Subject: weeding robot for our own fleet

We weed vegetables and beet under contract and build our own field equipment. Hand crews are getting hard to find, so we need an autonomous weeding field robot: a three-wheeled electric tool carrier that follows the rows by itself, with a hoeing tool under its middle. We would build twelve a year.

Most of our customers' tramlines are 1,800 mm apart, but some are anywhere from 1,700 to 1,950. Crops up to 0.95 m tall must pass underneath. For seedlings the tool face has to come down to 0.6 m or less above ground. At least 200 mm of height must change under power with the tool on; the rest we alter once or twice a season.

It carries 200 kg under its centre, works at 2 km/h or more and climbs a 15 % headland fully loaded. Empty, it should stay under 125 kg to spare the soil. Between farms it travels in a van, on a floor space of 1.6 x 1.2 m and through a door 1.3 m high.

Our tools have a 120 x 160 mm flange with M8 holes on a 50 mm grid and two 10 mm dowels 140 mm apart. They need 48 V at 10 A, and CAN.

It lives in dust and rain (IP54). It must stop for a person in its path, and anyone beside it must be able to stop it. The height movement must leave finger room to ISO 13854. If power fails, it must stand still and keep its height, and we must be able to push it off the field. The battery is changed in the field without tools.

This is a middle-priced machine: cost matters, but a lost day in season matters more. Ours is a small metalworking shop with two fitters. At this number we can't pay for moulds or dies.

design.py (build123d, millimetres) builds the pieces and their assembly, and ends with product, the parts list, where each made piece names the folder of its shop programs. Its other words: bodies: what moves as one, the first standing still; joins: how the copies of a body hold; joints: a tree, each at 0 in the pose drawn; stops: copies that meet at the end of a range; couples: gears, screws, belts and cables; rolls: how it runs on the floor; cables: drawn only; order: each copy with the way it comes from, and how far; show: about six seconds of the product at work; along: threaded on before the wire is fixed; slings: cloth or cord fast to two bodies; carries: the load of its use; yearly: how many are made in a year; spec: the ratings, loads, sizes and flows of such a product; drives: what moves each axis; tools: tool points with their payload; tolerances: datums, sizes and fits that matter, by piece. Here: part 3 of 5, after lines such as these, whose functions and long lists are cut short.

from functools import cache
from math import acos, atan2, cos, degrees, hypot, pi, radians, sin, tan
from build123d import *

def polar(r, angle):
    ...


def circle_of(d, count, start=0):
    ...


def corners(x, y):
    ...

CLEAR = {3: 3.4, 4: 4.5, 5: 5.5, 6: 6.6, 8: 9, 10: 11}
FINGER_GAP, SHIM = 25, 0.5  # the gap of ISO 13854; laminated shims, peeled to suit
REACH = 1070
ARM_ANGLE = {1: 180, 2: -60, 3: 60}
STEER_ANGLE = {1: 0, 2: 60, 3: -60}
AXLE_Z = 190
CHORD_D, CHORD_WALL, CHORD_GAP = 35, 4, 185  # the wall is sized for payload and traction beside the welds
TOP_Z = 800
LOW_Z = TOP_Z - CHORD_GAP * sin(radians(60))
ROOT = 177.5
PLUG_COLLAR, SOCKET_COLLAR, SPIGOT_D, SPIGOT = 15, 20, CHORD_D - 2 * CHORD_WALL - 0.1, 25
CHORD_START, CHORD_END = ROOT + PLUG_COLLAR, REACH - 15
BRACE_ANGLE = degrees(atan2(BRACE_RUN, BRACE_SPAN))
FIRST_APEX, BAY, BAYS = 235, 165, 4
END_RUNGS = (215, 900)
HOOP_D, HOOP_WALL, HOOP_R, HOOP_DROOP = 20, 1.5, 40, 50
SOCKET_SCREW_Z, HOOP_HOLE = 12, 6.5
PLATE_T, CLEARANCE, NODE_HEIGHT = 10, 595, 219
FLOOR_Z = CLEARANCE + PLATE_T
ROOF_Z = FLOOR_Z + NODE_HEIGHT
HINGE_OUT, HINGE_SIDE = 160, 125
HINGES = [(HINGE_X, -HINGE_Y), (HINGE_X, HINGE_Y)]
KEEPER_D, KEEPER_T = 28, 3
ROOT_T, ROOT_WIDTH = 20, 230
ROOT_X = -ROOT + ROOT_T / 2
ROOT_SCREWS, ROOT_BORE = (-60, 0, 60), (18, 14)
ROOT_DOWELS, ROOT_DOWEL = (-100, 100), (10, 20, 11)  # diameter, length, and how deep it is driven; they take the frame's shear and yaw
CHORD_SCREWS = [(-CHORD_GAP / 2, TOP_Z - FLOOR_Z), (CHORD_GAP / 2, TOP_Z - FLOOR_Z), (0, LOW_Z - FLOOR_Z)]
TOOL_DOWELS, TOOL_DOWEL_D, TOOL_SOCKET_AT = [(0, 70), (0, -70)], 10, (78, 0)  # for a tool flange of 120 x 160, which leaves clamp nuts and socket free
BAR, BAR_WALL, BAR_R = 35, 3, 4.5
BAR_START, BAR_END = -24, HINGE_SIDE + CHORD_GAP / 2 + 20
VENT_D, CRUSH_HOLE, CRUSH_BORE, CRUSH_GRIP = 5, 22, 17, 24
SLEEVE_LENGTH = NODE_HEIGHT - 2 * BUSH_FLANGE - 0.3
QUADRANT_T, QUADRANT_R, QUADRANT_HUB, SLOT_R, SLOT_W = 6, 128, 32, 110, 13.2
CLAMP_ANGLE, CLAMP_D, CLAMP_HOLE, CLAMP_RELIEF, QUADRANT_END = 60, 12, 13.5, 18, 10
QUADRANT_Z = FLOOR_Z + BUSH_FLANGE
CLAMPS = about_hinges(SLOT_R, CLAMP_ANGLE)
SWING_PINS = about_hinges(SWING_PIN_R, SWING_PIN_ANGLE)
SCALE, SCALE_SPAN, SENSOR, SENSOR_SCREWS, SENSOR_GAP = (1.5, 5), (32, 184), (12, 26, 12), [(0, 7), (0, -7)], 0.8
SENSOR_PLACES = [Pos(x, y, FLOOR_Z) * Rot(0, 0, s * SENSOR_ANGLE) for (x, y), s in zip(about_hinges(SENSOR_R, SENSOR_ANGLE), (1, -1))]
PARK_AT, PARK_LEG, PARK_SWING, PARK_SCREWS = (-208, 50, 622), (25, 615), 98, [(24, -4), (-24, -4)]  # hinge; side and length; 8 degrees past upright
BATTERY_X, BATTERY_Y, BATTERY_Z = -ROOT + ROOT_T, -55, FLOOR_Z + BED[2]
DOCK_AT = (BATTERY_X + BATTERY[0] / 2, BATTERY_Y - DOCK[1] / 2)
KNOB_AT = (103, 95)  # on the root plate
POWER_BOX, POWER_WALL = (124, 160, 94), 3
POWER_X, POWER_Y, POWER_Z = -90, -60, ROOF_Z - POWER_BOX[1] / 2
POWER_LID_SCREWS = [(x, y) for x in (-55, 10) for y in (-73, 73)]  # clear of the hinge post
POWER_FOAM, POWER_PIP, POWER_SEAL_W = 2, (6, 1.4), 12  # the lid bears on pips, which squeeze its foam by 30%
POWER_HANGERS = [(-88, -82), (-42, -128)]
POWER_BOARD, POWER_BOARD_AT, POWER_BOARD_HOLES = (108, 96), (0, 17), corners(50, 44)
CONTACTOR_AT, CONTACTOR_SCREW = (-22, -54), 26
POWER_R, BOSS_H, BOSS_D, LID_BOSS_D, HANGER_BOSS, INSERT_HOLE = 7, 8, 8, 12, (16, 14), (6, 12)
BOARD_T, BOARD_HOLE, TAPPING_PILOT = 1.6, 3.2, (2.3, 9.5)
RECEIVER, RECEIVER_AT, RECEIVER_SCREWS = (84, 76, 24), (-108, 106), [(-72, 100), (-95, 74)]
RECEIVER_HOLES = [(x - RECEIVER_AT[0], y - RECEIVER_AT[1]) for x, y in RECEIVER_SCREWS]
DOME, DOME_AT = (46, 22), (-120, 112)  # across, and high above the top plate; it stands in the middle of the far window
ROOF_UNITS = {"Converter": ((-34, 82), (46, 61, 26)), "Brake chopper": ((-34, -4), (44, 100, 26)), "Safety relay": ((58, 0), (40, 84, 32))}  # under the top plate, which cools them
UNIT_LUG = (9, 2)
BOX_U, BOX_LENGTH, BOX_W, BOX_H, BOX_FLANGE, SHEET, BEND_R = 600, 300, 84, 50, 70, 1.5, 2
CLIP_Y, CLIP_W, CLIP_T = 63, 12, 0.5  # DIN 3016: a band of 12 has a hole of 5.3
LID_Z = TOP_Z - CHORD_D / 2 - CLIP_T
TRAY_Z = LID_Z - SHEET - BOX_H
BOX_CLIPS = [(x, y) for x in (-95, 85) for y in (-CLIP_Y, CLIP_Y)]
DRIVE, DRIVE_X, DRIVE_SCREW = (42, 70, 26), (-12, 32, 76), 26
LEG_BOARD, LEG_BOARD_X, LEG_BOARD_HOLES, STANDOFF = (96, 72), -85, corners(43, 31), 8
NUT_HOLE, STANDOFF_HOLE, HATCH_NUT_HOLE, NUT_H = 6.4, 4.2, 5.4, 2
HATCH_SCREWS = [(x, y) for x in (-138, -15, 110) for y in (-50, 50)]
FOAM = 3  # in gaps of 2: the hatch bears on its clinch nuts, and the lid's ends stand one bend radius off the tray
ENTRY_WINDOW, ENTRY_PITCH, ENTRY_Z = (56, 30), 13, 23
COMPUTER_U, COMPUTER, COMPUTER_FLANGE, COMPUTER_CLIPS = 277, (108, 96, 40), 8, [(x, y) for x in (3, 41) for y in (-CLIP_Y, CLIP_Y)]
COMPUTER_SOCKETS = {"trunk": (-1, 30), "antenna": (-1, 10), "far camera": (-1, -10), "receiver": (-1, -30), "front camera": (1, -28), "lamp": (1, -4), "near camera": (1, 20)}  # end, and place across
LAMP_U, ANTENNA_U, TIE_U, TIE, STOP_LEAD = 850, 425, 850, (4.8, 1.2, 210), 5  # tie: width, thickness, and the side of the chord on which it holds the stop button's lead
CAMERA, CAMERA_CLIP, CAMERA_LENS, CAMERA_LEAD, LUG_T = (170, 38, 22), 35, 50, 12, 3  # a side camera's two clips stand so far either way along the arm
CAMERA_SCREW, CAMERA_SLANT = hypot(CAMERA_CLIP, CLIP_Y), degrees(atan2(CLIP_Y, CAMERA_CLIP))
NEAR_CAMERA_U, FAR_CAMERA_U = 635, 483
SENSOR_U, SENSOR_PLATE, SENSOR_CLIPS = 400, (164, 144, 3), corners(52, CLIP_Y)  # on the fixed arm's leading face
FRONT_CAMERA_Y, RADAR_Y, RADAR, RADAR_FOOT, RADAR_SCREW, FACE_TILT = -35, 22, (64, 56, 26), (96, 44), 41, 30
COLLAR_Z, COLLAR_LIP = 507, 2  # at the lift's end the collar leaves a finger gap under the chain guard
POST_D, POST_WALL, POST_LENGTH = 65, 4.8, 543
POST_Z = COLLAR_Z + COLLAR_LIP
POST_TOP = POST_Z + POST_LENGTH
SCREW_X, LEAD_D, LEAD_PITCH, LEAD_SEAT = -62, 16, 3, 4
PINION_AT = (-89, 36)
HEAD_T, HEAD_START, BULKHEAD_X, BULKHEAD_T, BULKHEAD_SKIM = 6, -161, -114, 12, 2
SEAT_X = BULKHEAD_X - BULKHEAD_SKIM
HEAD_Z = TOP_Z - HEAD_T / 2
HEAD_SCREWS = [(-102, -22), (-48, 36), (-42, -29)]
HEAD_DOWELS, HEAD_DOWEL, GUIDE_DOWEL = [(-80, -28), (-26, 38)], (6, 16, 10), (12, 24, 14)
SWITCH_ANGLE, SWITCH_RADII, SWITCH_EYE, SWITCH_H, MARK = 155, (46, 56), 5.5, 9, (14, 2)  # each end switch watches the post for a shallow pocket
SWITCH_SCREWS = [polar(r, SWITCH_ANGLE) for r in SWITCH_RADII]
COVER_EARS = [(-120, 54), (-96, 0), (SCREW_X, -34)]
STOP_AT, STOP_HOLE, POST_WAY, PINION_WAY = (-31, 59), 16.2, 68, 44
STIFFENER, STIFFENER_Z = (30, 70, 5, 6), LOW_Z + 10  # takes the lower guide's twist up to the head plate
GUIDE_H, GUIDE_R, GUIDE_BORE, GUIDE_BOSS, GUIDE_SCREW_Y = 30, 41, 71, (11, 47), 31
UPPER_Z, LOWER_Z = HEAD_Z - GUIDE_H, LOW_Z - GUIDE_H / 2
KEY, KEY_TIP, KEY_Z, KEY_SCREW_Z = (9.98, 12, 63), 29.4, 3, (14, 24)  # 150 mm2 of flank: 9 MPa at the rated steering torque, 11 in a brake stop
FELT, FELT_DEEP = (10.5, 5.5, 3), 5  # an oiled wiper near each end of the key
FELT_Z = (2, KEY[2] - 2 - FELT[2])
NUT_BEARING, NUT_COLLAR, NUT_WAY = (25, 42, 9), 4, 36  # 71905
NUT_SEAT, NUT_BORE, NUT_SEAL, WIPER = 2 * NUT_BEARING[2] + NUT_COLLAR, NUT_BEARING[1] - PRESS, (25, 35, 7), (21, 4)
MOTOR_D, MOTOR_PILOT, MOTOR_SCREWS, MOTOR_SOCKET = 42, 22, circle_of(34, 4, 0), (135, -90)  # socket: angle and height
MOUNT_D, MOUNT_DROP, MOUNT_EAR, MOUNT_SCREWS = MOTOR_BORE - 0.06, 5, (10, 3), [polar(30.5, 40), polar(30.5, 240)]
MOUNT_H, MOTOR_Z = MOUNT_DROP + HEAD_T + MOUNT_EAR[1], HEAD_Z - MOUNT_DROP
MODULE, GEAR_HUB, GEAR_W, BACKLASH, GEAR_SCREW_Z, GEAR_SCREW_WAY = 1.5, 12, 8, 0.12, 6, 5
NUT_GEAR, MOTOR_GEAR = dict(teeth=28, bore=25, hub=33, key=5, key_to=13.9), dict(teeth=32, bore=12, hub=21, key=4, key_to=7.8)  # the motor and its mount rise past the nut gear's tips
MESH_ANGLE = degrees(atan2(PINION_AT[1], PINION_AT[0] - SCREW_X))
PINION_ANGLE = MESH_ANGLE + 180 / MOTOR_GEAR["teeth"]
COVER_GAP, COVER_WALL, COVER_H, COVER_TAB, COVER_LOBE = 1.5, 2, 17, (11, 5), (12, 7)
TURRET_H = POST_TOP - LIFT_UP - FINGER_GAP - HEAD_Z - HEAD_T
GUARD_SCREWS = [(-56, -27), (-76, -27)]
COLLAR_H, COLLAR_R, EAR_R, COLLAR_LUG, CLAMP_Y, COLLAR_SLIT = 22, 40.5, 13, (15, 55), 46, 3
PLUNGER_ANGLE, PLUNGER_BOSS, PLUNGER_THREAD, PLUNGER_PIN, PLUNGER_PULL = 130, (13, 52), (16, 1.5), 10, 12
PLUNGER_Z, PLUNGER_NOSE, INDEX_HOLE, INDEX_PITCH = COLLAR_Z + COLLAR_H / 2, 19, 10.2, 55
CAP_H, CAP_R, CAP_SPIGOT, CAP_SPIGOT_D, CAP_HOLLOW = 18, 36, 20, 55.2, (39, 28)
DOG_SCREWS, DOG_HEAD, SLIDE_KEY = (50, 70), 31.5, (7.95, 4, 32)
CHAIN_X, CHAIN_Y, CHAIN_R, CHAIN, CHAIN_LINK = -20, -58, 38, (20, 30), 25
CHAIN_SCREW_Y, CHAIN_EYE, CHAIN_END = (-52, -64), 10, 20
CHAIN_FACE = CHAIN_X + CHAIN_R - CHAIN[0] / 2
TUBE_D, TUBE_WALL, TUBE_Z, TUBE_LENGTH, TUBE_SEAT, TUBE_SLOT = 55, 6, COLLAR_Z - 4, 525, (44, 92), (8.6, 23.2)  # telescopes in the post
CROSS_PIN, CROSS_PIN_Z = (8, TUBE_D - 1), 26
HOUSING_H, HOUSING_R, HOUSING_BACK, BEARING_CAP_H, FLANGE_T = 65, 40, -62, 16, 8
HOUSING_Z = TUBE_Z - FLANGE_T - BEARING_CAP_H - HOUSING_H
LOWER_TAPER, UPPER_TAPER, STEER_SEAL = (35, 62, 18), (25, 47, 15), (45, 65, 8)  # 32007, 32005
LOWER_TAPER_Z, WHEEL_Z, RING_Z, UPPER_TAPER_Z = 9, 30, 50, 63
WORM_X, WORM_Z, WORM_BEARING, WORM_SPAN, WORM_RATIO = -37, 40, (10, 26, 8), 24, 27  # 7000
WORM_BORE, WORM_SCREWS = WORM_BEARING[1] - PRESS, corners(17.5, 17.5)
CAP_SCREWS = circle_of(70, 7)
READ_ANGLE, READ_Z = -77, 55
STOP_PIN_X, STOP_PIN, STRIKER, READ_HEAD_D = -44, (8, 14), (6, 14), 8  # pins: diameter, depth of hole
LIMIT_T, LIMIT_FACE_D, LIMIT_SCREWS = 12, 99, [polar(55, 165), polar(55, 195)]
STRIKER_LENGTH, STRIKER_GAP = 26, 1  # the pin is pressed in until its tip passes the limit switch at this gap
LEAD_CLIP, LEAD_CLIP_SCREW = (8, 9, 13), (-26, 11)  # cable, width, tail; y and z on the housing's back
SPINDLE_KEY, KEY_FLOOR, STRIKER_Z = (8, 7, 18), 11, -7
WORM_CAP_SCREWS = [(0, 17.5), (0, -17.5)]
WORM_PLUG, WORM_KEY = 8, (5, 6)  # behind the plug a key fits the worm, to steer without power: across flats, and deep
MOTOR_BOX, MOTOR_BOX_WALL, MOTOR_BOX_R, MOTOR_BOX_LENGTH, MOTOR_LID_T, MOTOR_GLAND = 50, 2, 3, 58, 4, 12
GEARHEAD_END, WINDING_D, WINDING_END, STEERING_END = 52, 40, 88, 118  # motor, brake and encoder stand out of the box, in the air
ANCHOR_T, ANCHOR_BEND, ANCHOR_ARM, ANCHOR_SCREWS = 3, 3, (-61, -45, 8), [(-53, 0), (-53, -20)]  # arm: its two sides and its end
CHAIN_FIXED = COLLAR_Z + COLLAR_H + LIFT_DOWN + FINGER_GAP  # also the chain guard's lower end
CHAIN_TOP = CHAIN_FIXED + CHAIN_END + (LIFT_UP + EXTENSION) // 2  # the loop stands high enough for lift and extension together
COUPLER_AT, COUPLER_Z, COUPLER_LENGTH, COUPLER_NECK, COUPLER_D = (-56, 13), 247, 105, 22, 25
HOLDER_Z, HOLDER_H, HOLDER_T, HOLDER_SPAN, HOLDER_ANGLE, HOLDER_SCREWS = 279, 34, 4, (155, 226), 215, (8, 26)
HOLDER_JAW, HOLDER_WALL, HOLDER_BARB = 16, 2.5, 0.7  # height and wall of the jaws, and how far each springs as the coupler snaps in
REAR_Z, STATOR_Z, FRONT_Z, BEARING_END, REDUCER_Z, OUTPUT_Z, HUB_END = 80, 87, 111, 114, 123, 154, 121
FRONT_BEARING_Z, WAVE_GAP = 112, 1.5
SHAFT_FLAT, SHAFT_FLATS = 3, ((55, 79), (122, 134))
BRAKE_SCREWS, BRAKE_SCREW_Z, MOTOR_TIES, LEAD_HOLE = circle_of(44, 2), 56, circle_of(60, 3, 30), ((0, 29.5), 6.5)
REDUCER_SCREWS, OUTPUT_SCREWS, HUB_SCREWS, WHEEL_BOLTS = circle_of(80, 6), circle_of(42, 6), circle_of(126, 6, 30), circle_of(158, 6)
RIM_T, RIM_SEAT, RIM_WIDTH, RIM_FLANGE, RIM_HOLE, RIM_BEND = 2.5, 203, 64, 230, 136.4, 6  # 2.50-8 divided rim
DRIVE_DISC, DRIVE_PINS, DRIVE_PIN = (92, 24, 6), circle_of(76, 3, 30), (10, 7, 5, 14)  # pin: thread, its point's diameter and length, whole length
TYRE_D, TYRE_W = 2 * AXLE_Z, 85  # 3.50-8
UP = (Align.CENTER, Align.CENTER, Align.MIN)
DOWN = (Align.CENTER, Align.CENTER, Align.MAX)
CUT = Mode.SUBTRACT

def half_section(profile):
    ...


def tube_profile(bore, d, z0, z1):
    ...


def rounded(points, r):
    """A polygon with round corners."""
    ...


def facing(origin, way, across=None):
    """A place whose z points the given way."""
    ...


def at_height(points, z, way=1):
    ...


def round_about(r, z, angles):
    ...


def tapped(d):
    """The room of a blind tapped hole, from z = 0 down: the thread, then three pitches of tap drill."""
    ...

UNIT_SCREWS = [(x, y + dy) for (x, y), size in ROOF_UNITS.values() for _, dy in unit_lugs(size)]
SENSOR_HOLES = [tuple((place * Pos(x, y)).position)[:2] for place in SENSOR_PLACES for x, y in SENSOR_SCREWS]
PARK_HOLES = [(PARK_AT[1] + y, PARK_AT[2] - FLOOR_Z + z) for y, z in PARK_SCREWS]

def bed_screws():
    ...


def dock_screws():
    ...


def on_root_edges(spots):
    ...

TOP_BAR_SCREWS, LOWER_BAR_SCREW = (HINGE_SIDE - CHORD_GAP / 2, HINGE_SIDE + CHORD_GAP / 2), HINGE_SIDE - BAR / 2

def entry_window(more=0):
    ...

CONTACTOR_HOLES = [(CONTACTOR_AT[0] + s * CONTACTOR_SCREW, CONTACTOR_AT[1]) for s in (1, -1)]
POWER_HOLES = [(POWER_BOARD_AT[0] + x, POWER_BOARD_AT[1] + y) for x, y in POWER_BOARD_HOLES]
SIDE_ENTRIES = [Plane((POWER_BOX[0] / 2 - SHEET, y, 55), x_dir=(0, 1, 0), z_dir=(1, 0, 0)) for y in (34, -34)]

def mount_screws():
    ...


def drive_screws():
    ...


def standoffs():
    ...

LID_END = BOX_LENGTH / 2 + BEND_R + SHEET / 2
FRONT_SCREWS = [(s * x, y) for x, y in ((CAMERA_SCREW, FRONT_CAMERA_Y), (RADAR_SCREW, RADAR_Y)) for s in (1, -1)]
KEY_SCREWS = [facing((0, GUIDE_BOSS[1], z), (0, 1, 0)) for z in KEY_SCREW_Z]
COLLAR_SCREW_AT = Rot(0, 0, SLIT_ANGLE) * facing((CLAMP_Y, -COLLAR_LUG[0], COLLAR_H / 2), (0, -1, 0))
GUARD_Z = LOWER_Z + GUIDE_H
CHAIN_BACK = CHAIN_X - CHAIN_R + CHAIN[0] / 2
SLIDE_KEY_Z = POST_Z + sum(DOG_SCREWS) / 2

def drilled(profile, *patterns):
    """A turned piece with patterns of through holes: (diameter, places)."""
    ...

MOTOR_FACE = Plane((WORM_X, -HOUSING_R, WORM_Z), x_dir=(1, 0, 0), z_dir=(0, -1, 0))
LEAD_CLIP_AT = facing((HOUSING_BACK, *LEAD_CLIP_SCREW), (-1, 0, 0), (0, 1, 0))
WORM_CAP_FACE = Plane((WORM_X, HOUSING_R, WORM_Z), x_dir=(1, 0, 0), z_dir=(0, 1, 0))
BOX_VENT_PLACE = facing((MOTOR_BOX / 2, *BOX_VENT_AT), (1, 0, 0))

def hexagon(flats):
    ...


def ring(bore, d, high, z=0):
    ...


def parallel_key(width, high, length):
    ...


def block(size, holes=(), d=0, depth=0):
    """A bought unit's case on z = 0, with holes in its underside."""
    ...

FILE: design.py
@cache
def make_receiver():
    """Hangs under the top plate; its antenna's dome rises through a window, and the patch in it lies 12 above the plate."""
    top = RECEIVER[2] + PLATE_T + DOME[1]
    with BuildPart() as receiver:
        add(block(RECEIVER))
        with Locations((DOME_AT[0] - RECEIVER_AT[0], DOME_AT[1] - RECEIVER_AT[1])):
            Cylinder(DOME[0] / 2, top, align=UP)
        fillet(receiver.faces().sort_by(Axis.Z)[-1].edges(), 8)
        with Locations(*at_height(RECEIVER_HOLES, RECEIVER[2])):
            Cylinder(2.5, 10, align=DOWN, mode=CUT)
    return receiver.part


@cache
def make_servo_drive():
    with BuildPart() as drive:
        add(block((*DRIVE[:2], 18), [(0, DRIVE_SCREW), (0, -DRIVE_SCREW)], 4, 9))
        with Locations((-14, 0, 18), (14, 0, 18)):
            Box(10, 56, DRIVE[2] - 18, align=UP)
    return drive.part


@cache
def make_computer():
    """Mounting flange at z = 0, finned case below, sunk sockets in both ends."""
    length, width, high = COMPUTER
    with BuildPart() as computer:
        Box(length, width, high, align=DOWN)
        Box(length, 2 * BOX_FLANGE, COMPUTER_FLANGE, align=DOWN)
        with Locations((0, 0, -high)), GridLocations(1, 9, 1, 8):
            Box(length, 4, 8, align=UP, mode=CUT)
        with Locations(*COMPUTER_CLIPS):
            Hole(2.5)
        with Locations(*[facing((end * length / 2, y, -high / 2), (end, 0, 0)) for end, y in COMPUTER_SOCKETS.values()]):
            Hole(7, 4)
    return computer.part


def entry_hole(column, row):
    return ((column - 1.5) * ENTRY_PITCH, (row - 0.5) * ENTRY_PITCH)


@cache
def make_cable_entry():
    """A rubber frame that snaps into a wall lying from z = 0 up; each hole has a membrane that grips its cable."""
    with BuildPart() as entry:
        extrude(entry_window(), SHEET)
        for z, more, high in ((SHEET, 3, 3), (-2, 0.7, 2)):
            extrude(Pos(0, 0, z) * entry_window(more), high)
        with Locations(*[entry_hole(c, r) for c in range(4) for r in range(2)]):
            Hole(5)
    return entry.part


def p_clip(d, width, tail, screw):
    """Round a tube along x; its tail points to -y."""
    with BuildPart() as clip:
        with BuildSketch(Plane.YZ):
            Circle(d / 2 + CLIP_T)
            with Locations((0, -d / 2)):
                Rectangle(tail + screw + 1.5, CLIP_T, align=(Align.MAX, Align.MAX))
            Circle(d / 2, mode=CUT)
        extrude(amount=width / 2, both=True)
        with Locations((0, -tail)):
            Hole((screw + 0.3) / 2)
    return clip.part


@cache
def make_p_clip():
    return p_clip(CHORD_D, CLIP_W, CHORD_GAP / 2 - CLIP_Y, 5)


def saddle(d, wall):
    """A pipe clamp, open toward -y; the screwed strap that closes it is not drawn"""
    mouth = Face(Wire.make_polygon([(d / 2, 0), (-d / 2, 0), (-d / 2, -d), (d / 2, -d)]))
    return rounded(corners(d / 2 + wall, d / 2 + wall), d / 2) - Face(Wire.make_circle(d / 2)) - mouth


def on_chord(profile, side):
    """A round fitting above or below a chord that runs along x, on a pipe clamp."""
    with BuildPart() as fitting:
        revolve(half_section(profile), Axis.Z)
        Cylinder(CHORD_D / 2 + 1, 40, rotation=(0, 90, 0), mode=CUT)
        extrude(Plane.YZ.location * Rot(0, 0, 90 - 90 * side) * saddle(CHORD_D, 2.5), 9, both=True)
    return fitting.part


@cache
def make_status_lamp():
    return on_chord([(14, 10), (14, 30), (27, 36), (34, 48), (34, 62), (28, 73), (14, 78), (0, 78), (0, 10)], 1)


@cache
def make_antenna():
    return on_chord([(7, -95), (12, -88), (12, -50), (9, -48), (9, -28), (14, -26), (14, -10), (0, -10), (0, -95)], -1)


@cache
def make_row_camera():
    """Its back is z = 0, and its two lenses look along z."""
    length, width, high = CAMERA
    with BuildPart() as camera:
        extrude(rounded(corners(length / 2, width / 2), 9), high)
        with Locations(*[(s * CAMERA_SCREW, 0, high) for s in (1, -1)]):
            CounterBoreHole(CLEAR[5] / 2, 5, high - LUG_T)
        with Locations(*[(s * CAMERA_LENS, 0, high) for s in (1, -1)]):
            Hole(7, 2)
    return camera.part


RADAR_CASE = Pos(0, -4, RADAR[1] / 4 + LUG_T + 1) * Rot(-FACE_TILT, 0, 0)


@cache
def make_radar():
    """Its foot lies on z = 0; the case is tipped on it, so that it looks level, over the crop."""
    with BuildPart() as radar:
        add(block((*RADAR_FOOT, LUG_T), [(RADAR_SCREW, 0), (-RADAR_SCREW, 0)], CLEAR[5]))
        add(block((RADAR[0] / 2, RADAR_FOOT[1] - 4, RADAR[1] / 2)))
        extrude(RADAR_CASE * rounded(corners(RADAR[0] / 2, RADAR[1] / 2), 8), RADAR[2])
    return radar.part


def round_chord_and_lead(more):
    """The outline round a chord and a lead that lies against it on +x."""
    large, small, apart = CHORD_D / 2 + more, STOP_LEAD / 2 + more, (CHORD_D + STOP_LEAD) / 2
    turn = degrees(acos((large - small) / apart))
    chord, lead = [polar(large, a) for a in (turn, 180, -turn)], [Vector(apart, 0) + Vector(polar(small, a)) for a in (-turn, 0, turn)]
    return Face(Wire([Edge.make_three_point_arc(*chord), Edge.make_line(chord[2], lead[0]), Edge.make_three_point_arc(*lead), Edge.make_line(lead[2], chord[0])]))


@cache
def make_cable_tie():
    with BuildPart() as tie:
        extrude(round_chord_and_lead(TIE[1]) - round_chord_and_lead(0), TIE[0] / 2, both=True)
        with Locations(Rot(0, 0, 60) * Pos(CHORD_D / 2, 0)):
            Box(5, 6, TIE[0] + 2, align=(Align.MIN, Align.CENTER, Align.CENTER))
    return tie.part


@cache
def make_stop_button():
    return drilled([(16, -34), (16, 0), (20, 0), (20, 9), (13, 9), (13, 15), (26, 15), (26, 23, 4), (0, 23), (0, -34)])


@cache
def make_end_switch():
    """Along x from the post's axis; its eye stands 1 off the post."""
    with BuildPart() as switch:
        with Locations((POST_D / 2 + 7, 0)):
            Box(24, 10, SWITCH_H, align=(Align.MIN, Align.CENTER, Align.MIN))
        with Locations(facing((POST_D / 2 + 1, 0, SWITCH_EYE), (1, 0, 0))):
            Cylinder(3.25, 6, align=UP)
        with Locations(*[(r, 0) for r in SWITCH_RADII]):
            Hole(CLEAR[3] / 2)
    return switch.part


@cache
def plunger_body(pin, thread, nose, flats):
    """Its hexagon bears on z = 0."""
    with BuildPart() as body:
        extrude(hexagon(flats), 8)
        Cylinder(thread / 2, nose, align=DOWN)
        Hole(pin / 2 + 0.02)
    return body.part


@cache
def plunger_pin(pin, reach):
    return drilled([(pin - 0.03, -reach, 1), (pin - 0.03, 8), (18, 8), (18, 19), (28, 23), (28, 30, 2), (0, 30), (0, -reach)])


@cache
def make_lift_motor():
    """Gearhead face at z = 0; gearhead, motor and encoder below. Its socket is sunk, so nothing stands out as it is drawn up through the guide."""
    with BuildPart() as case:
        revolve(half_section([(36, -120, 2), (36, -106), (WINDING_D, -106), (WINDING_D, -GEARHEAD_END), (MOTOR_D, -GEARHEAD_END), (MOTOR_D, 0, 0.5),
                              (MOTOR_PILOT - 0.03, 0), (MOTOR_PILOT - 0.03, 2), (12.1, 2), (12.1, -12), (0, -12), (0, -120)]), Axis.Z)
        with Locations(*MOTOR_SCREWS):
            Cylinder(2, 9, align=DOWN, mode=CUT)
        with Locations(*round_about(WINDING_D / 2, MOTOR_SOCKET[1], MOTOR_SOCKET[:1])):
            Hole(6, 5)
    return case.part


@cache
def make_lift_motor_shaft():
    top = MOUNT_DROP + GEAR_HUB + GEAR_W
    with BuildPart() as shaft:
        revolve(half_section([(11.97, -11.9), (11.97, top, 0.5), (0, top), (0, -11.9)]), Axis.Z)
        add(Pos(4, 0, top - 9) * parallel_key(MOTOR_GEAR["key"] - 0.02, 3.5, 16))
    return shaft.part


NUT_LENGTH, NUT_KEY_Z = NUT_SEAT + HEAD_T + TURRET_H, NUT_SEAT + 10

LEAD_LENGTH = POST_TOP - COLLAR_Z - COLLAR_H + 2 * LEAD_SEAT


@cache
def make_lift_nut():
    low, high = NUT_BEARING[2], NUT_BEARING[2] + NUT_COLLAR
    with BuildPart() as nut:
        revolve(half_section([(25.01, 0, 0.5), (25.01, low), (30, low), (30, high), (25.01, high), (25.01, NUT_SEAT), (24.97, NUT_SEAT), (24.97, NUT_LENGTH, 0.5),
                              (WIPER[0], NUT_LENGTH), (WIPER[0], NUT_LENGTH - WIPER[1]), (LEAD_D + 0.1, NUT_LENGTH - WIPER[1]), (LEAD_D + 0.1, WIPER[1]), WIPER, (WIPER[0], 0)]), Axis.Z)
        add(Pos(10.6, 0, NUT_KEY_Z) * parallel_key(NUT_GEAR["key"], 3, 14), mode=CUT)
    return nut.part


@cache
def make_lead_screw():
    with BuildPart() as screw:
        revolve(half_section([(LEAD_D, 0, 1), (LEAD_D, LEAD_LENGTH, 1), (0, LEAD_LENGTH), (0, 0)]), Axis.Z)
        with Locations(Pos(0, 0, LEAD_LENGTH), Rot(180, 0, 0)):
            add(tapped(8), mode=CUT)
    return screw.part


@cache
def make_energy_chain():
    """An upturned U about the loop's centre. Its links have side plates and crossbars; the end links are open to their screws."""
    high, width = CHAIN
    moving, fixed = COLLAR_Z - CHAIN_TOP, CHAIN_FIXED - CHAIN_TOP
    runs = ((CHAIN_R, moving), (-CHAIN_R, fixed))
    with BuildPart() as chain:
        for thick, wide, mode in ((high, width, Mode.ADD), (high - 4, width - 4, CUT)):
            with BuildSketch(Plane.XZ):
                with BuildLine():
                    Line(runs[0], (CHAIN_R, 0))
                    CenterArc((0, 0), CHAIN_R, 0, 180)
                    Line((-CHAIN_R, 0), runs[1])
                trace(line_width=thick)
            extrude(amount=wide / 2, both=True, mode=mode)
        links = [facing((x, 0, -z), (x, 0, 0), (0, 1, 0)) for x, end in runs for z in range(CHAIN_LINK // 2, -end - 30, CHAIN_LINK)]
        links += [facing((polar(CHAIN_R, a)[0], 0, polar(CHAIN_R, a)[1]), (cos(radians(a)), 0, sin(radians(a))), (0, 1, 0)) for a in range(18, 180, 36)]
        with Locations(*links):
            Box(width - 4, CHAIN_LINK / 2, high + 4, mode=CUT)
            Cylinder(3, width, rotation=(0, 90, 0), mode=CUT)
        for x, end in runs:
            with Locations(*[facing((x, y - CHAIN_Y, end + CHAIN_EYE), (x, 0, 0)) for y in CHAIN_SCREW_Y]):
                Hole(CLEAR[4 if x > 0 else 3] / 2, high)
            with Locations(facing((x, 0, end + CHAIN_EYE), (x, 0, 0), (0, 1, 0))):
                Box(width - 4, CHAIN_END, high, align=UP, mode=CUT)
    return chain.part


@cache
def make_worm_wheel():
    """Drawn to its pitch circle."""
    with BuildPart() as wheel:
        revolve(half_section([(42, 0), (42, 3), (54, 3), (54, 17), (42, 17), (42, 20), (30.02, 20), (30.02, 0, 0.5)]), Axis.Z)
        Box(18.3, SPINDLE_KEY[0], 20, align=(Align.MIN, Align.CENTER, Align.MIN), mode=CUT)
    return wheel.part


def with_flat(profile, flat, start, end):
    with BuildPart() as shaft:
        revolve(half_section(profile), Axis.Z)
        with Locations((flat, 0, start)):
            Box(5, 12, end - start, align=(Align.MIN, Align.CENTER, Align.MIN), mode=CUT)
    return shaft.part


@cache
def make_worm():
    """Drawn to its pitch circle; the motor is toward +z, and the other end has a socket for a key."""
    s, end = WORM_SPAN, WORM_SPAN + WORM_BEARING[2]
    with BuildPart() as worm:
        add(with_flat([(10, -end, 0.5), (10, -s), (14, -s), (14, -16), (19.6, -16, 1), (19.6, 16, 1), (14, 16), (14, s), (10, s), (10, 48, 0.5), (0, 48), (0, -end)], 4, end + 2, 48))
        extrude(Pos(0, 0, -end) * hexagon(WORM_KEY[0]), WORM_KEY[1], mode=CUT)
    return worm.part


def d_bore(profile, bore, flat, start, end):
    """A hub whose bore has a flat."""
    with BuildPart() as hub:
        revolve(half_section(profile), Axis.Z)
        with BuildSketch(Plane.XY.offset(start)):
            Circle(bore / 2)
            with Locations((flat, 0)):
                Rectangle(bore, bore, align=(Align.MIN, Align.CENTER), mode=CUT)
        extrude(amount=end - start, mode=CUT)
    return hub.part


@cache
def make_steering_motor():
    """Flange face at z = 0, then gearhead, motor, and a cover over brake, encoder and terminals; its pilot holds the worm's bearing."""
    with BuildPart() as case:
        revolve(half_section([(25.95, -8, 0.5), (25.95, 0), (MOTOR_D, 0), (MOTOR_D, GEARHEAD_END), (WINDING_D, GEARHEAD_END), (WINDING_D, WINDING_END), (36, WINDING_END), (36, STEERING_END, 2),
                              (0, STEERING_END), (0, 14), (24.2, 14), (24.2, 10), (18.1, 10), (18.1, -5), (21, -5), (21, -8)]), Axis.Z)
        extrude(rounded(corners(22, 22), 3) - Face(Wire.make_circle(12)), 5)
        with Locations(*WORM_SCREWS):
            Hole(CLEAR[4] / 2)
        with Locations((0, 0, STEERING_END)):
            Hole(MOTOR_GLAND / 2, 9)
    return case.part


@cache
def make_steering_motor_hub():
    return d_bore([(18, -5), (18, 10.1), (24, 10.1), (24, 13.9), (0, 13.9), (0, -5)], 10.02, 4.01, -5, 9)


@cache
def make_encoder_ring():
    return drilled([(33, 0), (33, 2), (54, 2), (54, 8), (33, 8), (33, UPPER_TAPER_Z - RING_Z), (25.02, UPPER_TAPER_Z - RING_Z), (25.02, 0)])


@cache
def make_locknut():
    with BuildPart() as nut:
        revolve(half_section([(32, 0), (32, 6, 1.5), (20, 6), (20, 0)]), Axis.Z)
        with PolarLocations(16, 4):
            Box(4, 4, 6, align=UP, mode=CUT)
    return nut.part


@cache
def make_limit_switch():
    with BuildPart() as switch:
        revolve(Rot(0, 0, 154) * half_section(tube_profile(LIMIT_FACE_D, 121, -LIMIT_T, 0)), Axis.Z, 52)
        with Locations(*LIMIT_SCREWS):
            Hole(CLEAR[4] / 2)
    return switch.part


@cache
def make_coupler():
    """In-line plug below and socket above, each with a shell and a gland nut on its lead; the holder's jaws lie in the socket's neck."""
    top = HOLDER_Z + HOLDER_H - COUPLER_Z + 0.2
    low, nut = top - HOLDER_JAW - 0.4, COUPLER_LENGTH - 12
    return drilled([(18, 0, 3), (18, 12), (22, 12, 1), (22, 30), (27, 30, 1), (27, 45, 1), (COUPLER_D, 45), (COUPLER_D, low), (COUPLER_NECK, low), (COUPLER_NECK, top), (COUPLER_D, top),
                    (COUPLER_D, nut, 2), (18, nut), (18, COUPLER_LENGTH, 3), (0, COUPLER_LENGTH), (0, 0)])


@cache
def make_tool_socket():
    """Its flange lies under z = 0, with a screwed cap below."""
    return drilled([(27, -20, 1), (27, -6), (24, -6), (24, -4), (31, -4), (31, 0), (COUPLER_D, 0), (COUPLER_D, 19, 1), (0, 19), (0, -20)])


@cache
def make_stator():
    with BuildPart() as stator:
        revolve(half_section(tube_profile(65, 69.96, STATOR_Z, FRONT_Z)), Axis.Z)
        revolve(half_section(tube_profile(41, 66, STATOR_Z + 4, FRONT_Z - 4)), Axis.Z)
        for k in range(12):
            extrude(Rot(0, 0, 15 + 30 * k) * Plane.YZ.offset(21.5).location * Pos(0, (STATOR_Z + FRONT_Z) / 2) * rounded(corners(4.5, 11), 3), 9)
        with Locations(*MOTOR_TIES):
            Hole(CLEAR[3] / 2, 400)
    return stator.part


@cache
def make_wave_washer():
    """Drawn 0.3 higher than its gap."""
    with BuildPart() as washer:
        with BuildSketch(Plane.XZ):
            with BuildLine():
                ThreePointArc((-9.5, -0.26), (0, WAVE_GAP - 0.1), (9.5, -0.26))
            trace(line_width=0.2)
        extrude(amount=10, both=True)
        add(ring(16.3, 18.7, 2 * WAVE_GAP, -1), mode=Mode.INTERSECT)
    return washer.part


@cache
def make_drive_pin():
    d, tip, tip_length, length = DRIVE_PIN
    with BuildPart() as pin:
        revolve(half_section([(tip, -length, 0.6), (tip, tip_length - length), (d, tip_length - length, 0.8), (d, 0), (0, 0), (0, -length)]), Axis.Z)
        extrude(hexagon(13), 7)
    return pin.part


@cache
def make_brake():
    with BuildPart() as brake:
        add(drilled(tube_profile(16, 52, 60, REAR_Z), (CLEAR[3], BRAKE_SCREWS)))
        revolve(half_section(tube_profile(0, 39, 73.9, 77.1)), Axis.Z, mode=CUT)
    return brake.part


@cache
def make_brake_disc():
    return d_bore([(14, 68), (14, 74), (38, 74), (38, 77), (0, 77), (0, 68)], 8, SHAFT_FLAT + 0.01, 68, 77)


@cache
def make_encoder():
    with BuildPart() as encoder:
        add(drilled(tube_profile(12, 52, 54, 60), (CLEAR[3], BRAKE_SCREWS)))
        with Locations(*at_height(BRAKE_SCREWS, BRAKE_SCREW_Z)):
            Cylinder(3, 2, align=DOWN, mode=CUT)
        revolve(half_section(tube_profile(0, 31, 55.9, 58.1)), Axis.Z, mode=CUT)
    return encoder.part


@cache
def make_encoder_disc():
    return d_bore(tube_profile(0, 30, 56, 58), 8, SHAFT_FLAT + 0.01, 56, 58)


@cache
def make_reducer_case():
    with BuildPart() as case:
        revolve(half_section([(49.97, 121), (49.97, REDUCER_Z), (92, REDUCER_Z), (92, 151, 1), (56.1, 151), (56.1, 146), (66, 146), (66, 126), (14.1, 126), (14.1, 121)]), Axis.Z)
        with Locations(*at_height(REDUCER_SCREWS, 151)):
            CounterBoreHole(CLEAR[5] / 2, 4.7, 7)
    return case.part


@cache
def make_reducer_sun():
    return d_bore(tube_profile(0, 14, 122.5, 137.9), 8, SHAFT_FLAT + 0.01, 122.5, 135)


@cache
def make_reducer_carrier():
    """With its planets, drawn to their pitch circles."""
    with BuildPart() as carrier:
        revolve(half_section([(64, 138), (64, 145.9), (56, 145.9), (56, OUTPUT_Z), (0, OUTPUT_Z), (0, 138)]), Axis.Z)
        with Locations(*at_height(circle_of(40, 3), 127)):
            Cylinder(12.7, 11, align=UP)
        with Locations(*at_height(OUTPUT_SCREWS, OUTPUT_Z)):
            Cylinder(3, 12, align=DOWN, mode=CUT)
    return carrier.part


@cache
def make_tyre():
    """Ribbed, foam-filled."""
    seat, bead, lip, crown = RIM_SEAT / 2, RIM_WIDTH / 2, RIM_FLANGE / 2 + 1, TYRE_D / 2
    shoulder = crown - TYRE_W / 2
    with BuildPart() as tyre:
        with BuildSketch(Plane.XZ) as section:
            with BuildLine():
                FilletPolyline([(lip, -bead), (seat, -bead), (seat, bead), (lip, bead)], radius=RIM_BEND)
                ThreePointArc((shoulder, TYRE_W / 2), (crown, 0), (shoulder, -TYRE_W / 2))
                for s in (1, -1):
                    TangentArc((shoulder, s * TYRE_W / 2), (lip, s * bead), tangent=(-1, 0))
            make_face()
            with Locations((shoulder, 0)), PolarLocations(TYRE_W / 2, 6, -55, 132):
                Rectangle(8, 3.5, mode=CUT)
        revolve(axis=Axis.Z)
    return tyre.part


# ---------------------------------------------------------------- where each copy stands

NODE = {0: Location()}
ARM = {k: Rot(0, 0, angle) for k, angle in ARM_ANGLE.items()}
FIXED_ARM = {1: ARM[1]}
HINGE = {2: Pos(*HINGES[0]) * Rot(0, 0, 30), 3: Pos(*HINGES[1]) * Rot(0, 0, -30)}
TRAY = {k: arm * Pos(BOX_U, 0, TRAY_Z) for k, arm in ARM.items()}
LEG = {k: arm * Pos(REACH, 0, 0) for k, arm in ARM.items()}
GEAR = {k: leg * Pos(0, 0, HOUSING_Z) for k, leg in LEG.items()}
WORM_WAY = {1: 1, 2: -1, 3: 1}  # arm 2's steering motor sits on the worm's other end, away from the crop under the robot
WORM_SIDE = {k: gear * Pos(WORM_X, 0) * Rot(0, 0, 90 - 90 * WORM_WAY[k]) * Pos(-WORM_X, 0) for k, gear in GEAR.items()}
WORM = {k: side * MOTOR_FACE.location * Pos(0, 0, -HOUSING_R) for k, side in WORM_SIDE.items()}
SWIVEL = {k: leg * Rot(0, 0, STEER_ANGLE[k]) for k, leg in LEG.items()}
SPINDLE_AT = {k: swivel * Pos(0, 0, HOUSING_Z) for k, swivel in SWIVEL.items()}
AXLE = {k: swivel * Pos(0, 0, AXLE_Z) * Rot(0, 90, 0) for k, swivel in SWIVEL.items()}
POWER = {0: Pos(POWER_X, POWER_Y, POWER_Z) * Rot(90, 0, 0)}
FLIP, OUTWARD = Rot(180, 0, 0), Rot(0, 90, 0)
COPIES = {}  # piece: [(number of its arm, body, place), ...]


def put(name, body, frames, *spots):
    """One copy at each spot in each frame."""
    for k, frame in frames.items():
        carrier = "node" if k == 0 or (k, body) == (1, "arm") else f"{body} {k}"
        COPIES.setdefault(name, []).extend((k, carrier, frame * spot) for spot in spots or [Location()])


def places(name):
    return [place for _, _, place in COPIES[name]]


def up(z):
    return Pos(0, 0, z)


def bearing(name, inner, outer, frames, *spots):
    put(name + " inner", inner, frames, *spots)
    put(name + " outer", outer, frames, *spots)


TOP_CHORDS, LOWER_CHORD = [Vector(0, s * CHORD_GAP / 2, TOP_Z) for s in (-1, 1)], Vector(0, 0, LOW_Z)
TRUSS_FACES = [(LOWER_CHORD, TOP_CHORDS[0]), (LOWER_CHORD, TOP_CHORDS[1]), tuple(TOP_CHORDS)]


def diagonal_at(face, bay):
    a, b = face
    across, along = (b - a).normalized() * (-1) ** bay, Vector(1, 0, 0)
    s, c = sin(radians(BRACE_ANGLE)), cos(radians(BRACE_ANGLE))
    return facing((a + b) / 2 + along * (FIRST_APEX + (bay + 0.5) * BAY), along * s + across * c, along * c - across * s)


def rung_at(face, u):
    return facing((face[0] + face[1]) / 2 + Vector(u, 0, 0), face[1] - face[0])


def clips_at(u, spots):
    return [Pos(u + x, y / CLIP_Y * CHORD_GAP / 2, TOP_Z) * Rot(0, 0, 90 - 90 * y / CLIP_Y) for x, y in spots]


def on_side(n, u):
    """A place on the clips of a truss's side face: z points out of it, and y up it."""
    low, top = TRUSS_FACES[n]
    along = Vector(1 - 2 * n, 0, 0)
    return facing((low + top) / 2 + Vector(u, 0, 0), along.cross(top - low), along) * up(CHORD_D / 2 + CLIP_T)


def bolted(k, what, face, spots, head, nut):
    put(what + " screw", "arm", {k: ARM[k]}, *[face * at for at in at_height(spots, head)])
    put(what + " nut", "arm", {k: ARM[k]}, *[face * at for at in at_height(spots, nut, -1)])


def clipped(k, face, spots, thick):
    put("Sensor clip", "arm", {k: ARM[k]}, *[face * Pos(x, y / CLIP_Y * CHORD_GAP / 2, -CHORD_D / 2 - CLIP_T) * Rot(0, 0, 90 + 90 * y / CLIP_Y) * FLIP for x, y in spots])
    bolted(k, "Sensor clip", face, spots, thick, -CLIP_T)


put("Bottom plate", "node", NODE, up(CLEARANCE))
put("Top plate", "node", NODE, up(ROOF_Z))
ROOT_PLATE = facing((-ROOT, 0, FLOOR_Z), (1, 0, 0), (0, 1, 0))
put("Root plate", "node", NODE, ROOT_PLATE)
put("Floor screw", "node", NODE, *at_height([(ROOT_X, y) for y in ROOT_SCREWS], CLEARANCE, -1))
put("Roof screw", "node", NODE, *at_height([(ROOT_X, y) for y in ROOT_SCREWS], ROOF_Z + PLATE_T))
put("Root dowel", "node", NODE, *[ROOT_PLATE * at * up(-ROOT_DOWEL[2]) for at in on_root_edges(ROOT_DOWELS)])
put("Root screw", "node", NODE, *[ROOT_PLATE * at for at in at_height(CHORD_SCREWS, ROOT_T - ROOT_BORE[1])])
put("Hinge pin", "node", NODE, *at_height(HINGES, FLOOR_Z))
put("Keeper", "node", NODE, *at_height(HINGES, CLEARANCE, -1), *at_height(HINGES, ROOF_Z + PLATE_T))
put("Keeper screw", "node", NODE, *at_height(HINGES, CLEARANCE - KEEPER_T, -1), *at_height(HINGES, ROOF_Z + PLATE_T + KEEPER_T))
put("Clamp bolt", "node", NODE, *[at * Rot(0, 0, s * CLAMP_ANGLE) for at, s in zip(at_height(CLAMPS, QUADRANT_Z + QUADRANT_T), (1, -1))])
put("Friction washer", "node", NODE, *at_height(CLAMPS, FLOOR_Z))
put("Clamp washer", "node", NODE, *at_height(CLAMPS, CLEARANCE, -1))
put("Clamp nut", "node", NODE, *at_height(CLAMPS, CLEARANCE - 2.5, -1))
put("Swing sensor", "node", NODE, *SENSOR_PLACES)
put("Swing sensor screw", "node", NODE, *at_height(SENSOR_HOLES, FLOOR_Z + SENSOR[2]))
put("Swing pin body", "node", NODE, *at_height(SWING_PINS, CLEARANCE, -1))
put("Swing pin", "swing pin", dict(zip(HINGE, at_height(SWING_PINS, CLEARANCE, -1))))
put("Parking bracket", "node", NODE, Pos(PARK_AT))
put("Parking leg", "parking leg", {1: Pos(PARK_AT)})
put("Parking screw", "node", NODE, *[ROOT_PLATE * at for at in at_height(PARK_HOLES, -5, -1)])
put("Tool socket", "node", NODE, Pos(*TOOL_SOCKET_AT, CLEARANCE))
put("Tool socket nut", "node", NODE, Pos(*TOOL_SOCKET_AT, FLOOR_Z))
put("Battery bed", "node", NODE, Pos(BATTERY_X, BATTERY_Y, FLOOR_Z))
put("Bed screw", "node", NODE, *at_height(bed_screws(), BATTERY_Z - 0.5))
put("Battery dock", "node", NODE, Pos(*DOCK_AT, FLOOR_Z))
put("Dock screw", "node", NODE, *at_height(dock_screws(), CLEARANCE, -1))
put("Battery", "node", NODE, Pos(BATTERY_X, BATTERY_Y, BATTERY_Z))
put("Star knob", "node", NODE, ROOT_PLATE * Pos(*KNOB_AT) * FLIP)
put("Receiver", "node", NODE, Pos(*RECEIVER_AT, ROOF_Z - RECEIVER[2]))
put("Receiver screw", "node", NODE, *at_height(RECEIVER_SCREWS, ROOF_Z + PLATE_T))
for name, (at, _) in ROOF_UNITS.items():
    put(name, "node", NODE, Pos(*at, ROOF_Z) * FLIP)
put("Unit screw", "node", NODE, *at_height(UNIT_SCREWS, ROOF_Z - UNIT_LUG[1], -1))
put("Hanger screw", "node", NODE, *at_height(POWER_HANGERS, ROOF_Z + PLATE_T))
put("Hanger insert", "node", NODE, *at_height(POWER_HANGERS, ROOF_Z))
put("Power box", "node", POWER)
put("Power board", "node", POWER, Pos(*POWER_BOARD_AT, POWER_WALL + BOSS_H))
put("Contactor", "node", POWER, Pos(*CONTACTOR_AT, POWER_WALL + BOSS_H))
put("Power screw", "node", POWER, *at_height(POWER_HOLES, POWER_WALL + BOSS_H + BOARD_T), *at_height(CONTACTOR_HOLES, POWER_WALL + BOSS_H + 2))
POWER_LID_Z = POWER_BOX[2] + POWER_PIP[1]
put("Power lid", "node", POWER, up(POWER_LID_Z))
put("Power seal", "node", POWER, up(POWER_LID_Z - POWER_FOAM))
put("Power lid screw", "node", POWER, *at_height(POWER_LID_SCREWS, POWER_LID_Z + SHEET))
put("Power entry", "node", POWER, up(POWER_LID_Z), *[entry.location for entry in SIDE_ENTRIES])

for k, hand in ((2, Location()), (3, FLIP)):
    frame = {k: HINGE[k]}
    put("Top bar", "arm", frame, up(TOP_Z) * hand)
    put("Lower bar", "arm", frame, Pos(BAR / 2, 0, LOW_Z) * hand)
    middle = up(QUADRANT_Z + QUADRANT_T / 2) * hand * Rot(0, 0, -30)
    put("Quadrant", "arm", frame, middle * up(-QUADRANT_T / 2))
    put("Swing scale", "arm", frame, middle)
    sleeves = [Pos(x, 0, z) * hand * facing((0, -BAR / 2, 0), (0, 1, 0)) for x, z in ((TOP_BAR_SCREWS[0], TOP_Z), (TOP_BAR_SCREWS[1], TOP_Z), (HINGE_SIDE, LOW_Z))]
    put("Crush sleeve", "arm", frame, *sleeves)
    put("Frame screw", "arm", frame, *[sleeve * up(CRUSH_GRIP) for sleeve in sleeves])
put("Hinge post", "arm", HINGE, up(QUADRANT_Z + QUADRANT_T))
put("End post", "arm", HINGE, Pos(BAR_END - BAR / 2, 0, LOW_Z - BAR / 2))
put("Hinge sleeve", "arm", HINGE, up(QUADRANT_Z))
put("Hinge bush", "arm", HINGE, up(QUADRANT_Z) * FLIP, up(QUADRANT_Z + SLEEVE_LENGTH))
put("Tube cap", "arm", HINGE, Pos(BAR_START, 0, TOP_Z) * Rot(0, -90, 0), Pos(BAR_END, 0, TOP_Z) * OUTWARD, Pos(BAR_END - BAR / 2, 0, LOW_Z - BAR / 2) * FLIP)

put("Top chord", "arm", ARM, *[Pos(c + Vector(CHORD_START, 0, 0)) * OUTWARD for c in TOP_CHORDS])
put("Lower chord", "arm", ARM, Pos(CHORD_START, 0, LOW_Z) * OUTWARD)
put("Chord plug", "arm", ARM, *[Pos(c + Vector(ROOT, 0, 0)) * OUTWARD for c in (*TOP_CHORDS, LOWER_CHORD)])
put("Hoop socket", "arm", ARM, *[Pos(c + Vector(CHORD_END, 0, 0)) * OUTWARD for c in TOP_CHORDS])
put("Diagonal", "arm", ARM, *[diagonal_at(face, bay) for face in TRUSS_FACES for bay in range(BAYS)])
put("Rung", "arm", ARM, *[rung_at(face, u) for face in TRUSS_FACES for u in END_RUNGS], *[rung_at(TRUSS_FACES[2], FIRST_APEX + bay * BAY) for bay in (1, 3)])
put("Hoop", "arm", ARM, Pos(CHORD_END + SOCKET_COLLAR, 0, TOP_Z))
put("Hoop screw", "arm", ARM, *[Pos(c + Vector(CHORD_END + SOCKET_SCREW_Z, 0, ((HOOP_D / 2 - HOOP_WALL) ** 2 - 2.5 ** 2) ** 0.5 - 25)) * FLIP for c in TOP_CHORDS])
put("Head plate", "arm", LEG, up(HEAD_Z))
put("Bulkhead", "arm", LEG, Pos(BULKHEAD_X, 0, LOW_Z) * Rot(0, -90, 0))
put("Stiffener", "arm", LEG, Pos(BULKHEAD_X - BULKHEAD_T - STIFFENER[0] / 2, 0, STIFFENER_Z))

put("Driver tray", "arm", TRAY)
put("Tray nut", "arm", TRAY, *at_height(BOX_CLIPS, BOX_H - SHEET, -1))
put("Standoff", "arm", TRAY, *at_height(standoffs(), 0))
put("Leg board", "arm", TRAY, Pos(LEG_BOARD_X, 0, STANDOFF))
put("Board screw", "arm", TRAY, *at_height(standoffs(), STANDOFF + BOARD_T))
put("Servo drive", "arm", TRAY, *[Pos(x, 0, SHEET) for x in DRIVE_X])
put("Drive screw", "arm", TRAY, *at_height(drive_screws(), 0, -1))
put("Driver lid", "arm", TRAY, up(BOX_H + SHEET))
BOX_ENTRIES = [facing((s * (LID_END - SHEET / 2), 0, ENTRY_Z), (s, 0, 0), (0, s, 0)) for s in (-1, 1)]
put("Cable entry", "arm", TRAY, *BOX_ENTRIES)
put("End seal", "arm", TRAY, *[entry * up(-FOAM) for entry in BOX_ENTRIES])
HATCH_Z = BOX_H + SHEET + NUT_H
put("Hatch nut", "arm", TRAY, *at_height(HATCH_SCREWS, BOX_H + SHEET))
put("Hatch", "arm", TRAY, up(HATCH_Z))
put("Hatch seal", "arm", TRAY, up(HATCH_Z - FOAM))
put("Hatch screw", "arm", TRAY, *at_height(HATCH_SCREWS, HATCH_Z + SHEET))
put("Box clip", "arm", ARM, *clips_at(BOX_U, BOX_CLIPS))
put("Clip screw", "arm", TRAY, *at_height(BOX_CLIPS, BOX_H + SHEET + CLIP_T))
put("Computer", "arm", FIXED_ARM, Pos(COMPUTER_U, 0, LID_Z))
put("Computer clip", "arm", FIXED_ARM, *clips_at(COMPUTER_U, COMPUTER_CLIPS))
put("Computer screw", "arm", FIXED_ARM, *[Pos(COMPUTER_U + x, y, LID_Z + CLIP_T) for x, y in COMPUTER_CLIPS])
put("Status lamp", "arm", FIXED_ARM, Pos(LAMP_U, 0, LOW_Z))
put("Antenna", "arm", {3: ARM[3]}, Pos(ANTENNA_U, 0, LOW_Z))
TIE_AT = facing(TOP_CHORDS[1] + Vector(TIE_U, 0, 0), (1, 0, 0), (0, *polar(1, TIE[2])))
put("Cable tie", "arm", ARM, TIE_AT)
NEAR_FACE, FAR_FACE, FRONT_FACE = on_side(1, NEAR_CAMERA_U), on_side(0, FAR_CAMERA_U), on_side(0, SENSOR_U)
for k, face in ((1, NEAR_FACE), (3, FAR_FACE)):
    put("Row camera", "arm", {k: ARM[k]}, face * Rot(0, 0, -CAMERA_SLANT))
    clipped(k, face, [(CAMERA_CLIP, -CLIP_Y), (-CAMERA_CLIP, CLIP_Y)], LUG_T)
put("Sensor plate", "arm", FIXED_ARM, FRONT_FACE)
clipped(1, FRONT_FACE, SENSOR_CLIPS, SENSOR_PLATE[2])
put("Row camera", "arm", FIXED_ARM, FRONT_FACE * Pos(0, FRONT_CAMERA_Y, SENSOR_PLATE[2]))
put("Radar", "arm", FIXED_ARM, FRONT_FACE * Pos(0, RADAR_Y, SENSOR_PLATE[2]))
bolted(1, "Sensor", FRONT_FACE, FRONT_SCREWS, SENSOR_PLATE[2] + LUG_T, 0)

NUT_Z = HEAD_Z - NUT_SEAT
COVER_Z = HEAD_Z + HEAD_T
NUT = Pos(SCREW_X, 0) * Rot(0, 0, MESH_ANGLE)
PINION = Pos(*PINION_AT) * Rot(0, 0, PINION_ANGLE)
put("Upper guide", "arm", LEG, up(UPPER_Z))
put("Lower guide", "arm", LEG, up(LOWER_Z))
put("Head screw", "arm", LEG, *at_height(HEAD_SCREWS, COVER_Z))
put("Bulkhead screw", "arm", LEG, *[facing((BULKHEAD_X - BULKHEAD_T, s * GUIDE_SCREW_Y, LOW_Z), (-1, 0, 0)) for s in (1, -1)])
put("Head dowel", "arm", LEG, *at_height(HEAD_DOWELS, HEAD_Z - HEAD_DOWEL[2]))
put("Guide dowel", "arm", LEG, facing((SEAT_X + GUIDE_DOWEL[2], 0, LOW_Z), (-1, 0, 0)))
put("Guide bush", "arm", LEG, up(UPPER_Z), up(LOWER_Z))
put("Guide key", "arm", LEG, Pos(0, KEY_TIP, LOWER_Z + KEY_Z))
put("Key wiper", "arm", LEG, *[Pos(0, KEY_TIP + FELT_DEEP, LOWER_Z + KEY_Z + z) for z in FELT_Z])
put("Key screw", "arm", LEG, *[up(LOWER_Z) * at for at in KEY_SCREWS])
put("Lift motor", "arm", LEG, Pos(*PINION_AT, MOTOR_Z))
put("Motor mount", "arm", LEG, Pos(*PINION_AT, MOTOR_Z))
put("Lift motor screw", "arm", LEG, *[Pos(*PINION_AT) * at for at in at_height(MOTOR_SCREWS, MOTOR_Z + MOUNT_H)])
put("Mount screw", "arm", LEG, *at_height(mount_screws(), MOTOR_Z + MOUNT_H))
put("Lift motor shaft", "pinion", LEG, PINION * up(MOTOR_Z))
put("Motor gear", "pinion", LEG, PINION * up(HEAD_Z))
put("Gear screw", "pinion", LEG, *[PINION * at for at in round_about(MOTOR_GEAR["bore"] / 2 + 3.98, HEAD_Z + GEAR_SCREW_Z, [180])])
put("Lift nut", "nut", LEG, NUT * up(NUT_Z))
put("Nut key", "nut", LEG, NUT * Pos(10.6, 0, NUT_Z + NUT_KEY_Z))
put("Thread wiper", "nut", LEG, NUT * up(NUT_Z + WIPER[1]) * FLIP, NUT * up(NUT_Z + NUT_LENGTH - WIPER[1]))
put("Nut shim", "arm", LEG, NUT * up(NUT_Z - SHIM))
put("Nut gear", "nut", LEG, NUT * up(HEAD_Z))
bearing("Nut bearing", "nut", "arm", LEG, NUT * up(NUT_Z), NUT * up(HEAD_Z - NUT_BEARING[2]))
put("Gear cover", "arm", LEG, up(COVER_Z))
put("Nut seal", "arm", LEG, NUT * up(COVER_Z + TURRET_H) * FLIP)
put("Cover screw", "arm", LEG, *at_height(COVER_EARS, COVER_Z + COVER_TAB[1]))
put("End switch", "arm", LEG, up(UPPER_Z) * Rot(0, 0, SWITCH_ANGLE) * FLIP, up(GUARD_Z) * Rot(0, 0, SWITCH_ANGLE))
put("Upper switch screw", "arm", LEG, *at_height(SWITCH_SCREWS, UPPER_Z - SWITCH_H, -1))
put("Lower switch screw", "arm", LEG, *at_height(SWITCH_SCREWS, GUARD_Z + SWITCH_H))
put("Stop button", "arm", LEG, Pos(*STOP_AT, COVER_Z))
put("Stop button nut", "arm", LEG, Pos(*STOP_AT, HEAD_Z) * FLIP)

put("Chain guard", "arm", LEG, up(GUARD_Z))
put("Guard screw", "arm", LEG, *at_height(GUARD_SCREWS, GUARD_Z + 6))
put("Energy chain", "arm", LEG, Pos(CHAIN_X, CHAIN_Y, CHAIN_TOP))
put("Fixed link screw", "arm", LEG, *[facing((CHAIN_BACK - 2, y, CHAIN_FIXED + CHAIN_EYE), (-1, 0, 0)) for y in CHAIN_SCREW_Y])

put("Post", "post", LEG, up(POST_Z))
put("Post cap", "post", LEG, up(POST_TOP))
put("Post cap screw", "post", LEG, *round_about(POST_D / 2, POST_TOP - CAP_SPIGOT / 2, (90, 270)))
put("Foot collar", "post", LEG, up(COLLAR_Z))
put("Collar screw", "post", LEG, up(COLLAR_Z) * COLLAR_SCREW_AT)
put("Plunger body", "post", LEG, *round_about(PLUNGER_BOSS[1], PLUNGER_Z, [PLUNGER_ANGLE]))
put("Plunger pin", "plunger", LEG, *round_about(PLUNGER_BOSS[1], PLUNGER_Z, [PLUNGER_ANGLE]))
put("Lead screw", "post", LEG, Pos(SCREW_X, 0, COLLAR_Z + COLLAR_H - LEAD_SEAT))
put("Lead end screw", "post", LEG, Pos(SCREW_X, 0, POST_TOP + CAP_H), Pos(SCREW_X, 0, COLLAR_Z) * FLIP)
put("Slide key", "post", LEG, facing((((POST_D / 2 - POST_WALL) ** 2 - (SLIDE_KEY[0] / 2) ** 2) ** 0.5 - SLIDE_KEY[1], 0, SLIDE_KEY_Z), (1, 0, 0), (0, 0, 1)))
put("Slide key screw", "post", LEG, *[facing((DOG_HEAD, 0, POST_Z + z), (1, 0, 0)) for z in DOG_SCREWS])

put("Extension tube", "gear", LEG, up(TUBE_Z))
put("Tube foot", "gear", LEG, up(TUBE_Z - FLANGE_T))
put("Cross pin", "gear", LEG, facing((0, -CROSS_PIN[1] / 2, TUBE_Z + CROSS_PIN_Z), (0, 1, 0)))
put("Housing screw", "gear", LEG, *at_height(CAP_SCREWS, TUBE_Z))
put("Bearing cap", "gear", GEAR, up(HOUSING_H))
put("Steering housing", "gear", GEAR)
put("Chain anchor", "gear", GEAR, up(HOUSING_H))
put("Anchor screw", "gear", GEAR, *at_height(ANCHOR_SCREWS, HOUSING_H + ANCHOR_T))
put("Moving link screw", "gear", LEG, *[facing((CHAIN_FACE + 2, y, COLLAR_Z + CHAIN_EYE), (1, 0, 0)) for y in CHAIN_SCREW_Y])
put("Stop pin", "gear", GEAR, Pos(STOP_PIN_X, 0, -11))
put("Lead clip", "gear", GEAR, LEAD_CLIP_AT * Rot(0, 0, 180) * Pos(0, LEAD_CLIP[2], LEAD_CLIP[0] / 2 + CLIP_T))
put("Lead clip screw", "gear", GEAR, LEAD_CLIP_AT * up(CLIP_T))
put("Limit switch", "gear", GEAR)
put("Limit switch screw", "gear", GEAR, *at_height(LIMIT_SCREWS, -LIMIT_T, -1))
put("Read head", "gear", GEAR, *round_about(28, READ_Z, [READ_ANGLE]))
put("Read head nut", "gear", GEAR, *round_about(HOUSING_R, READ_Z, [READ_ANGLE]))
put("Steering seal", "gear", GEAR, up(LOWER_TAPER_Z - STEER_SEAL[2]))
put("Lower cup", "gear", GEAR, up(LOWER_TAPER_Z))
put("Upper cup", "gear", GEAR, up(UPPER_TAPER_Z + UPPER_TAPER[2]) * FLIP)
put("Worm cap", "gear", WORM_SIDE, WORM_CAP_FACE.location)
put("Worm cap screw", "gear", WORM_SIDE, *[WORM_CAP_FACE.location * at for at in at_height(WORM_CAP_SCREWS, 5)])
put("Plug washer", "gear", WORM_SIDE, WORM_CAP_FACE.location * up(5))
put("Worm plug", "gear", WORM_SIDE, WORM_CAP_FACE.location * up(6))
put("Worm", "worm", WORM)
put("Worm shim", "gear", WORM, up(-WORM_SPAN - WORM_BEARING[2]) * FLIP)
bearing("Worm bearing", "worm", "gear", WORM, up(WORM_SPAN), up(-WORM_SPAN) * FLIP)
put("Steering motor hub", "worm", WORM, up(HOUSING_R))
put("Steering motor", "gear", WORM, up(HOUSING_R))
put("Steering motor screw", "gear", WORM, *at_height(WORM_SCREWS[1::2], HOUSING_R + 5))
LID_FACE = HOUSING_R + MOTOR_BOX_LENGTH + MOTOR_LID_T
put("Motor box", "gear", WORM, up(HOUSING_R))
put("Box vent", "gear", WORM, up(HOUSING_R) * BOX_VENT_PLACE)
put("Motor lid", "gear", WORM, up(LID_FACE - MOTOR_LID_T))
put("Tie screw", "gear", WORM, *at_height(WORM_SCREWS[::2], LID_FACE))
put("Motor gland", "gear", WORM, up(HOUSING_R + STEERING_END))

put("Spindle", "leg", SPINDLE_AT)
put("Striker pin", "leg", SPINDLE_AT, Pos(LIMIT_FACE_D / 2 - STRIKER_GAP - STRIKER_LENGTH, 0, STRIKER_Z) * OUTWARD)
put("Spindle key", "leg", SPINDLE_AT, Pos(KEY_FLOOR, 0, (WHEEL_Z + RING_Z) / 2))
put("Lower cone", "leg", SPINDLE_AT, up(LOWER_TAPER_Z))
put("Worm wheel", "leg", SPINDLE_AT, up(WHEEL_Z))
put("Encoder ring", "leg", SPINDLE_AT, up(RING_Z))
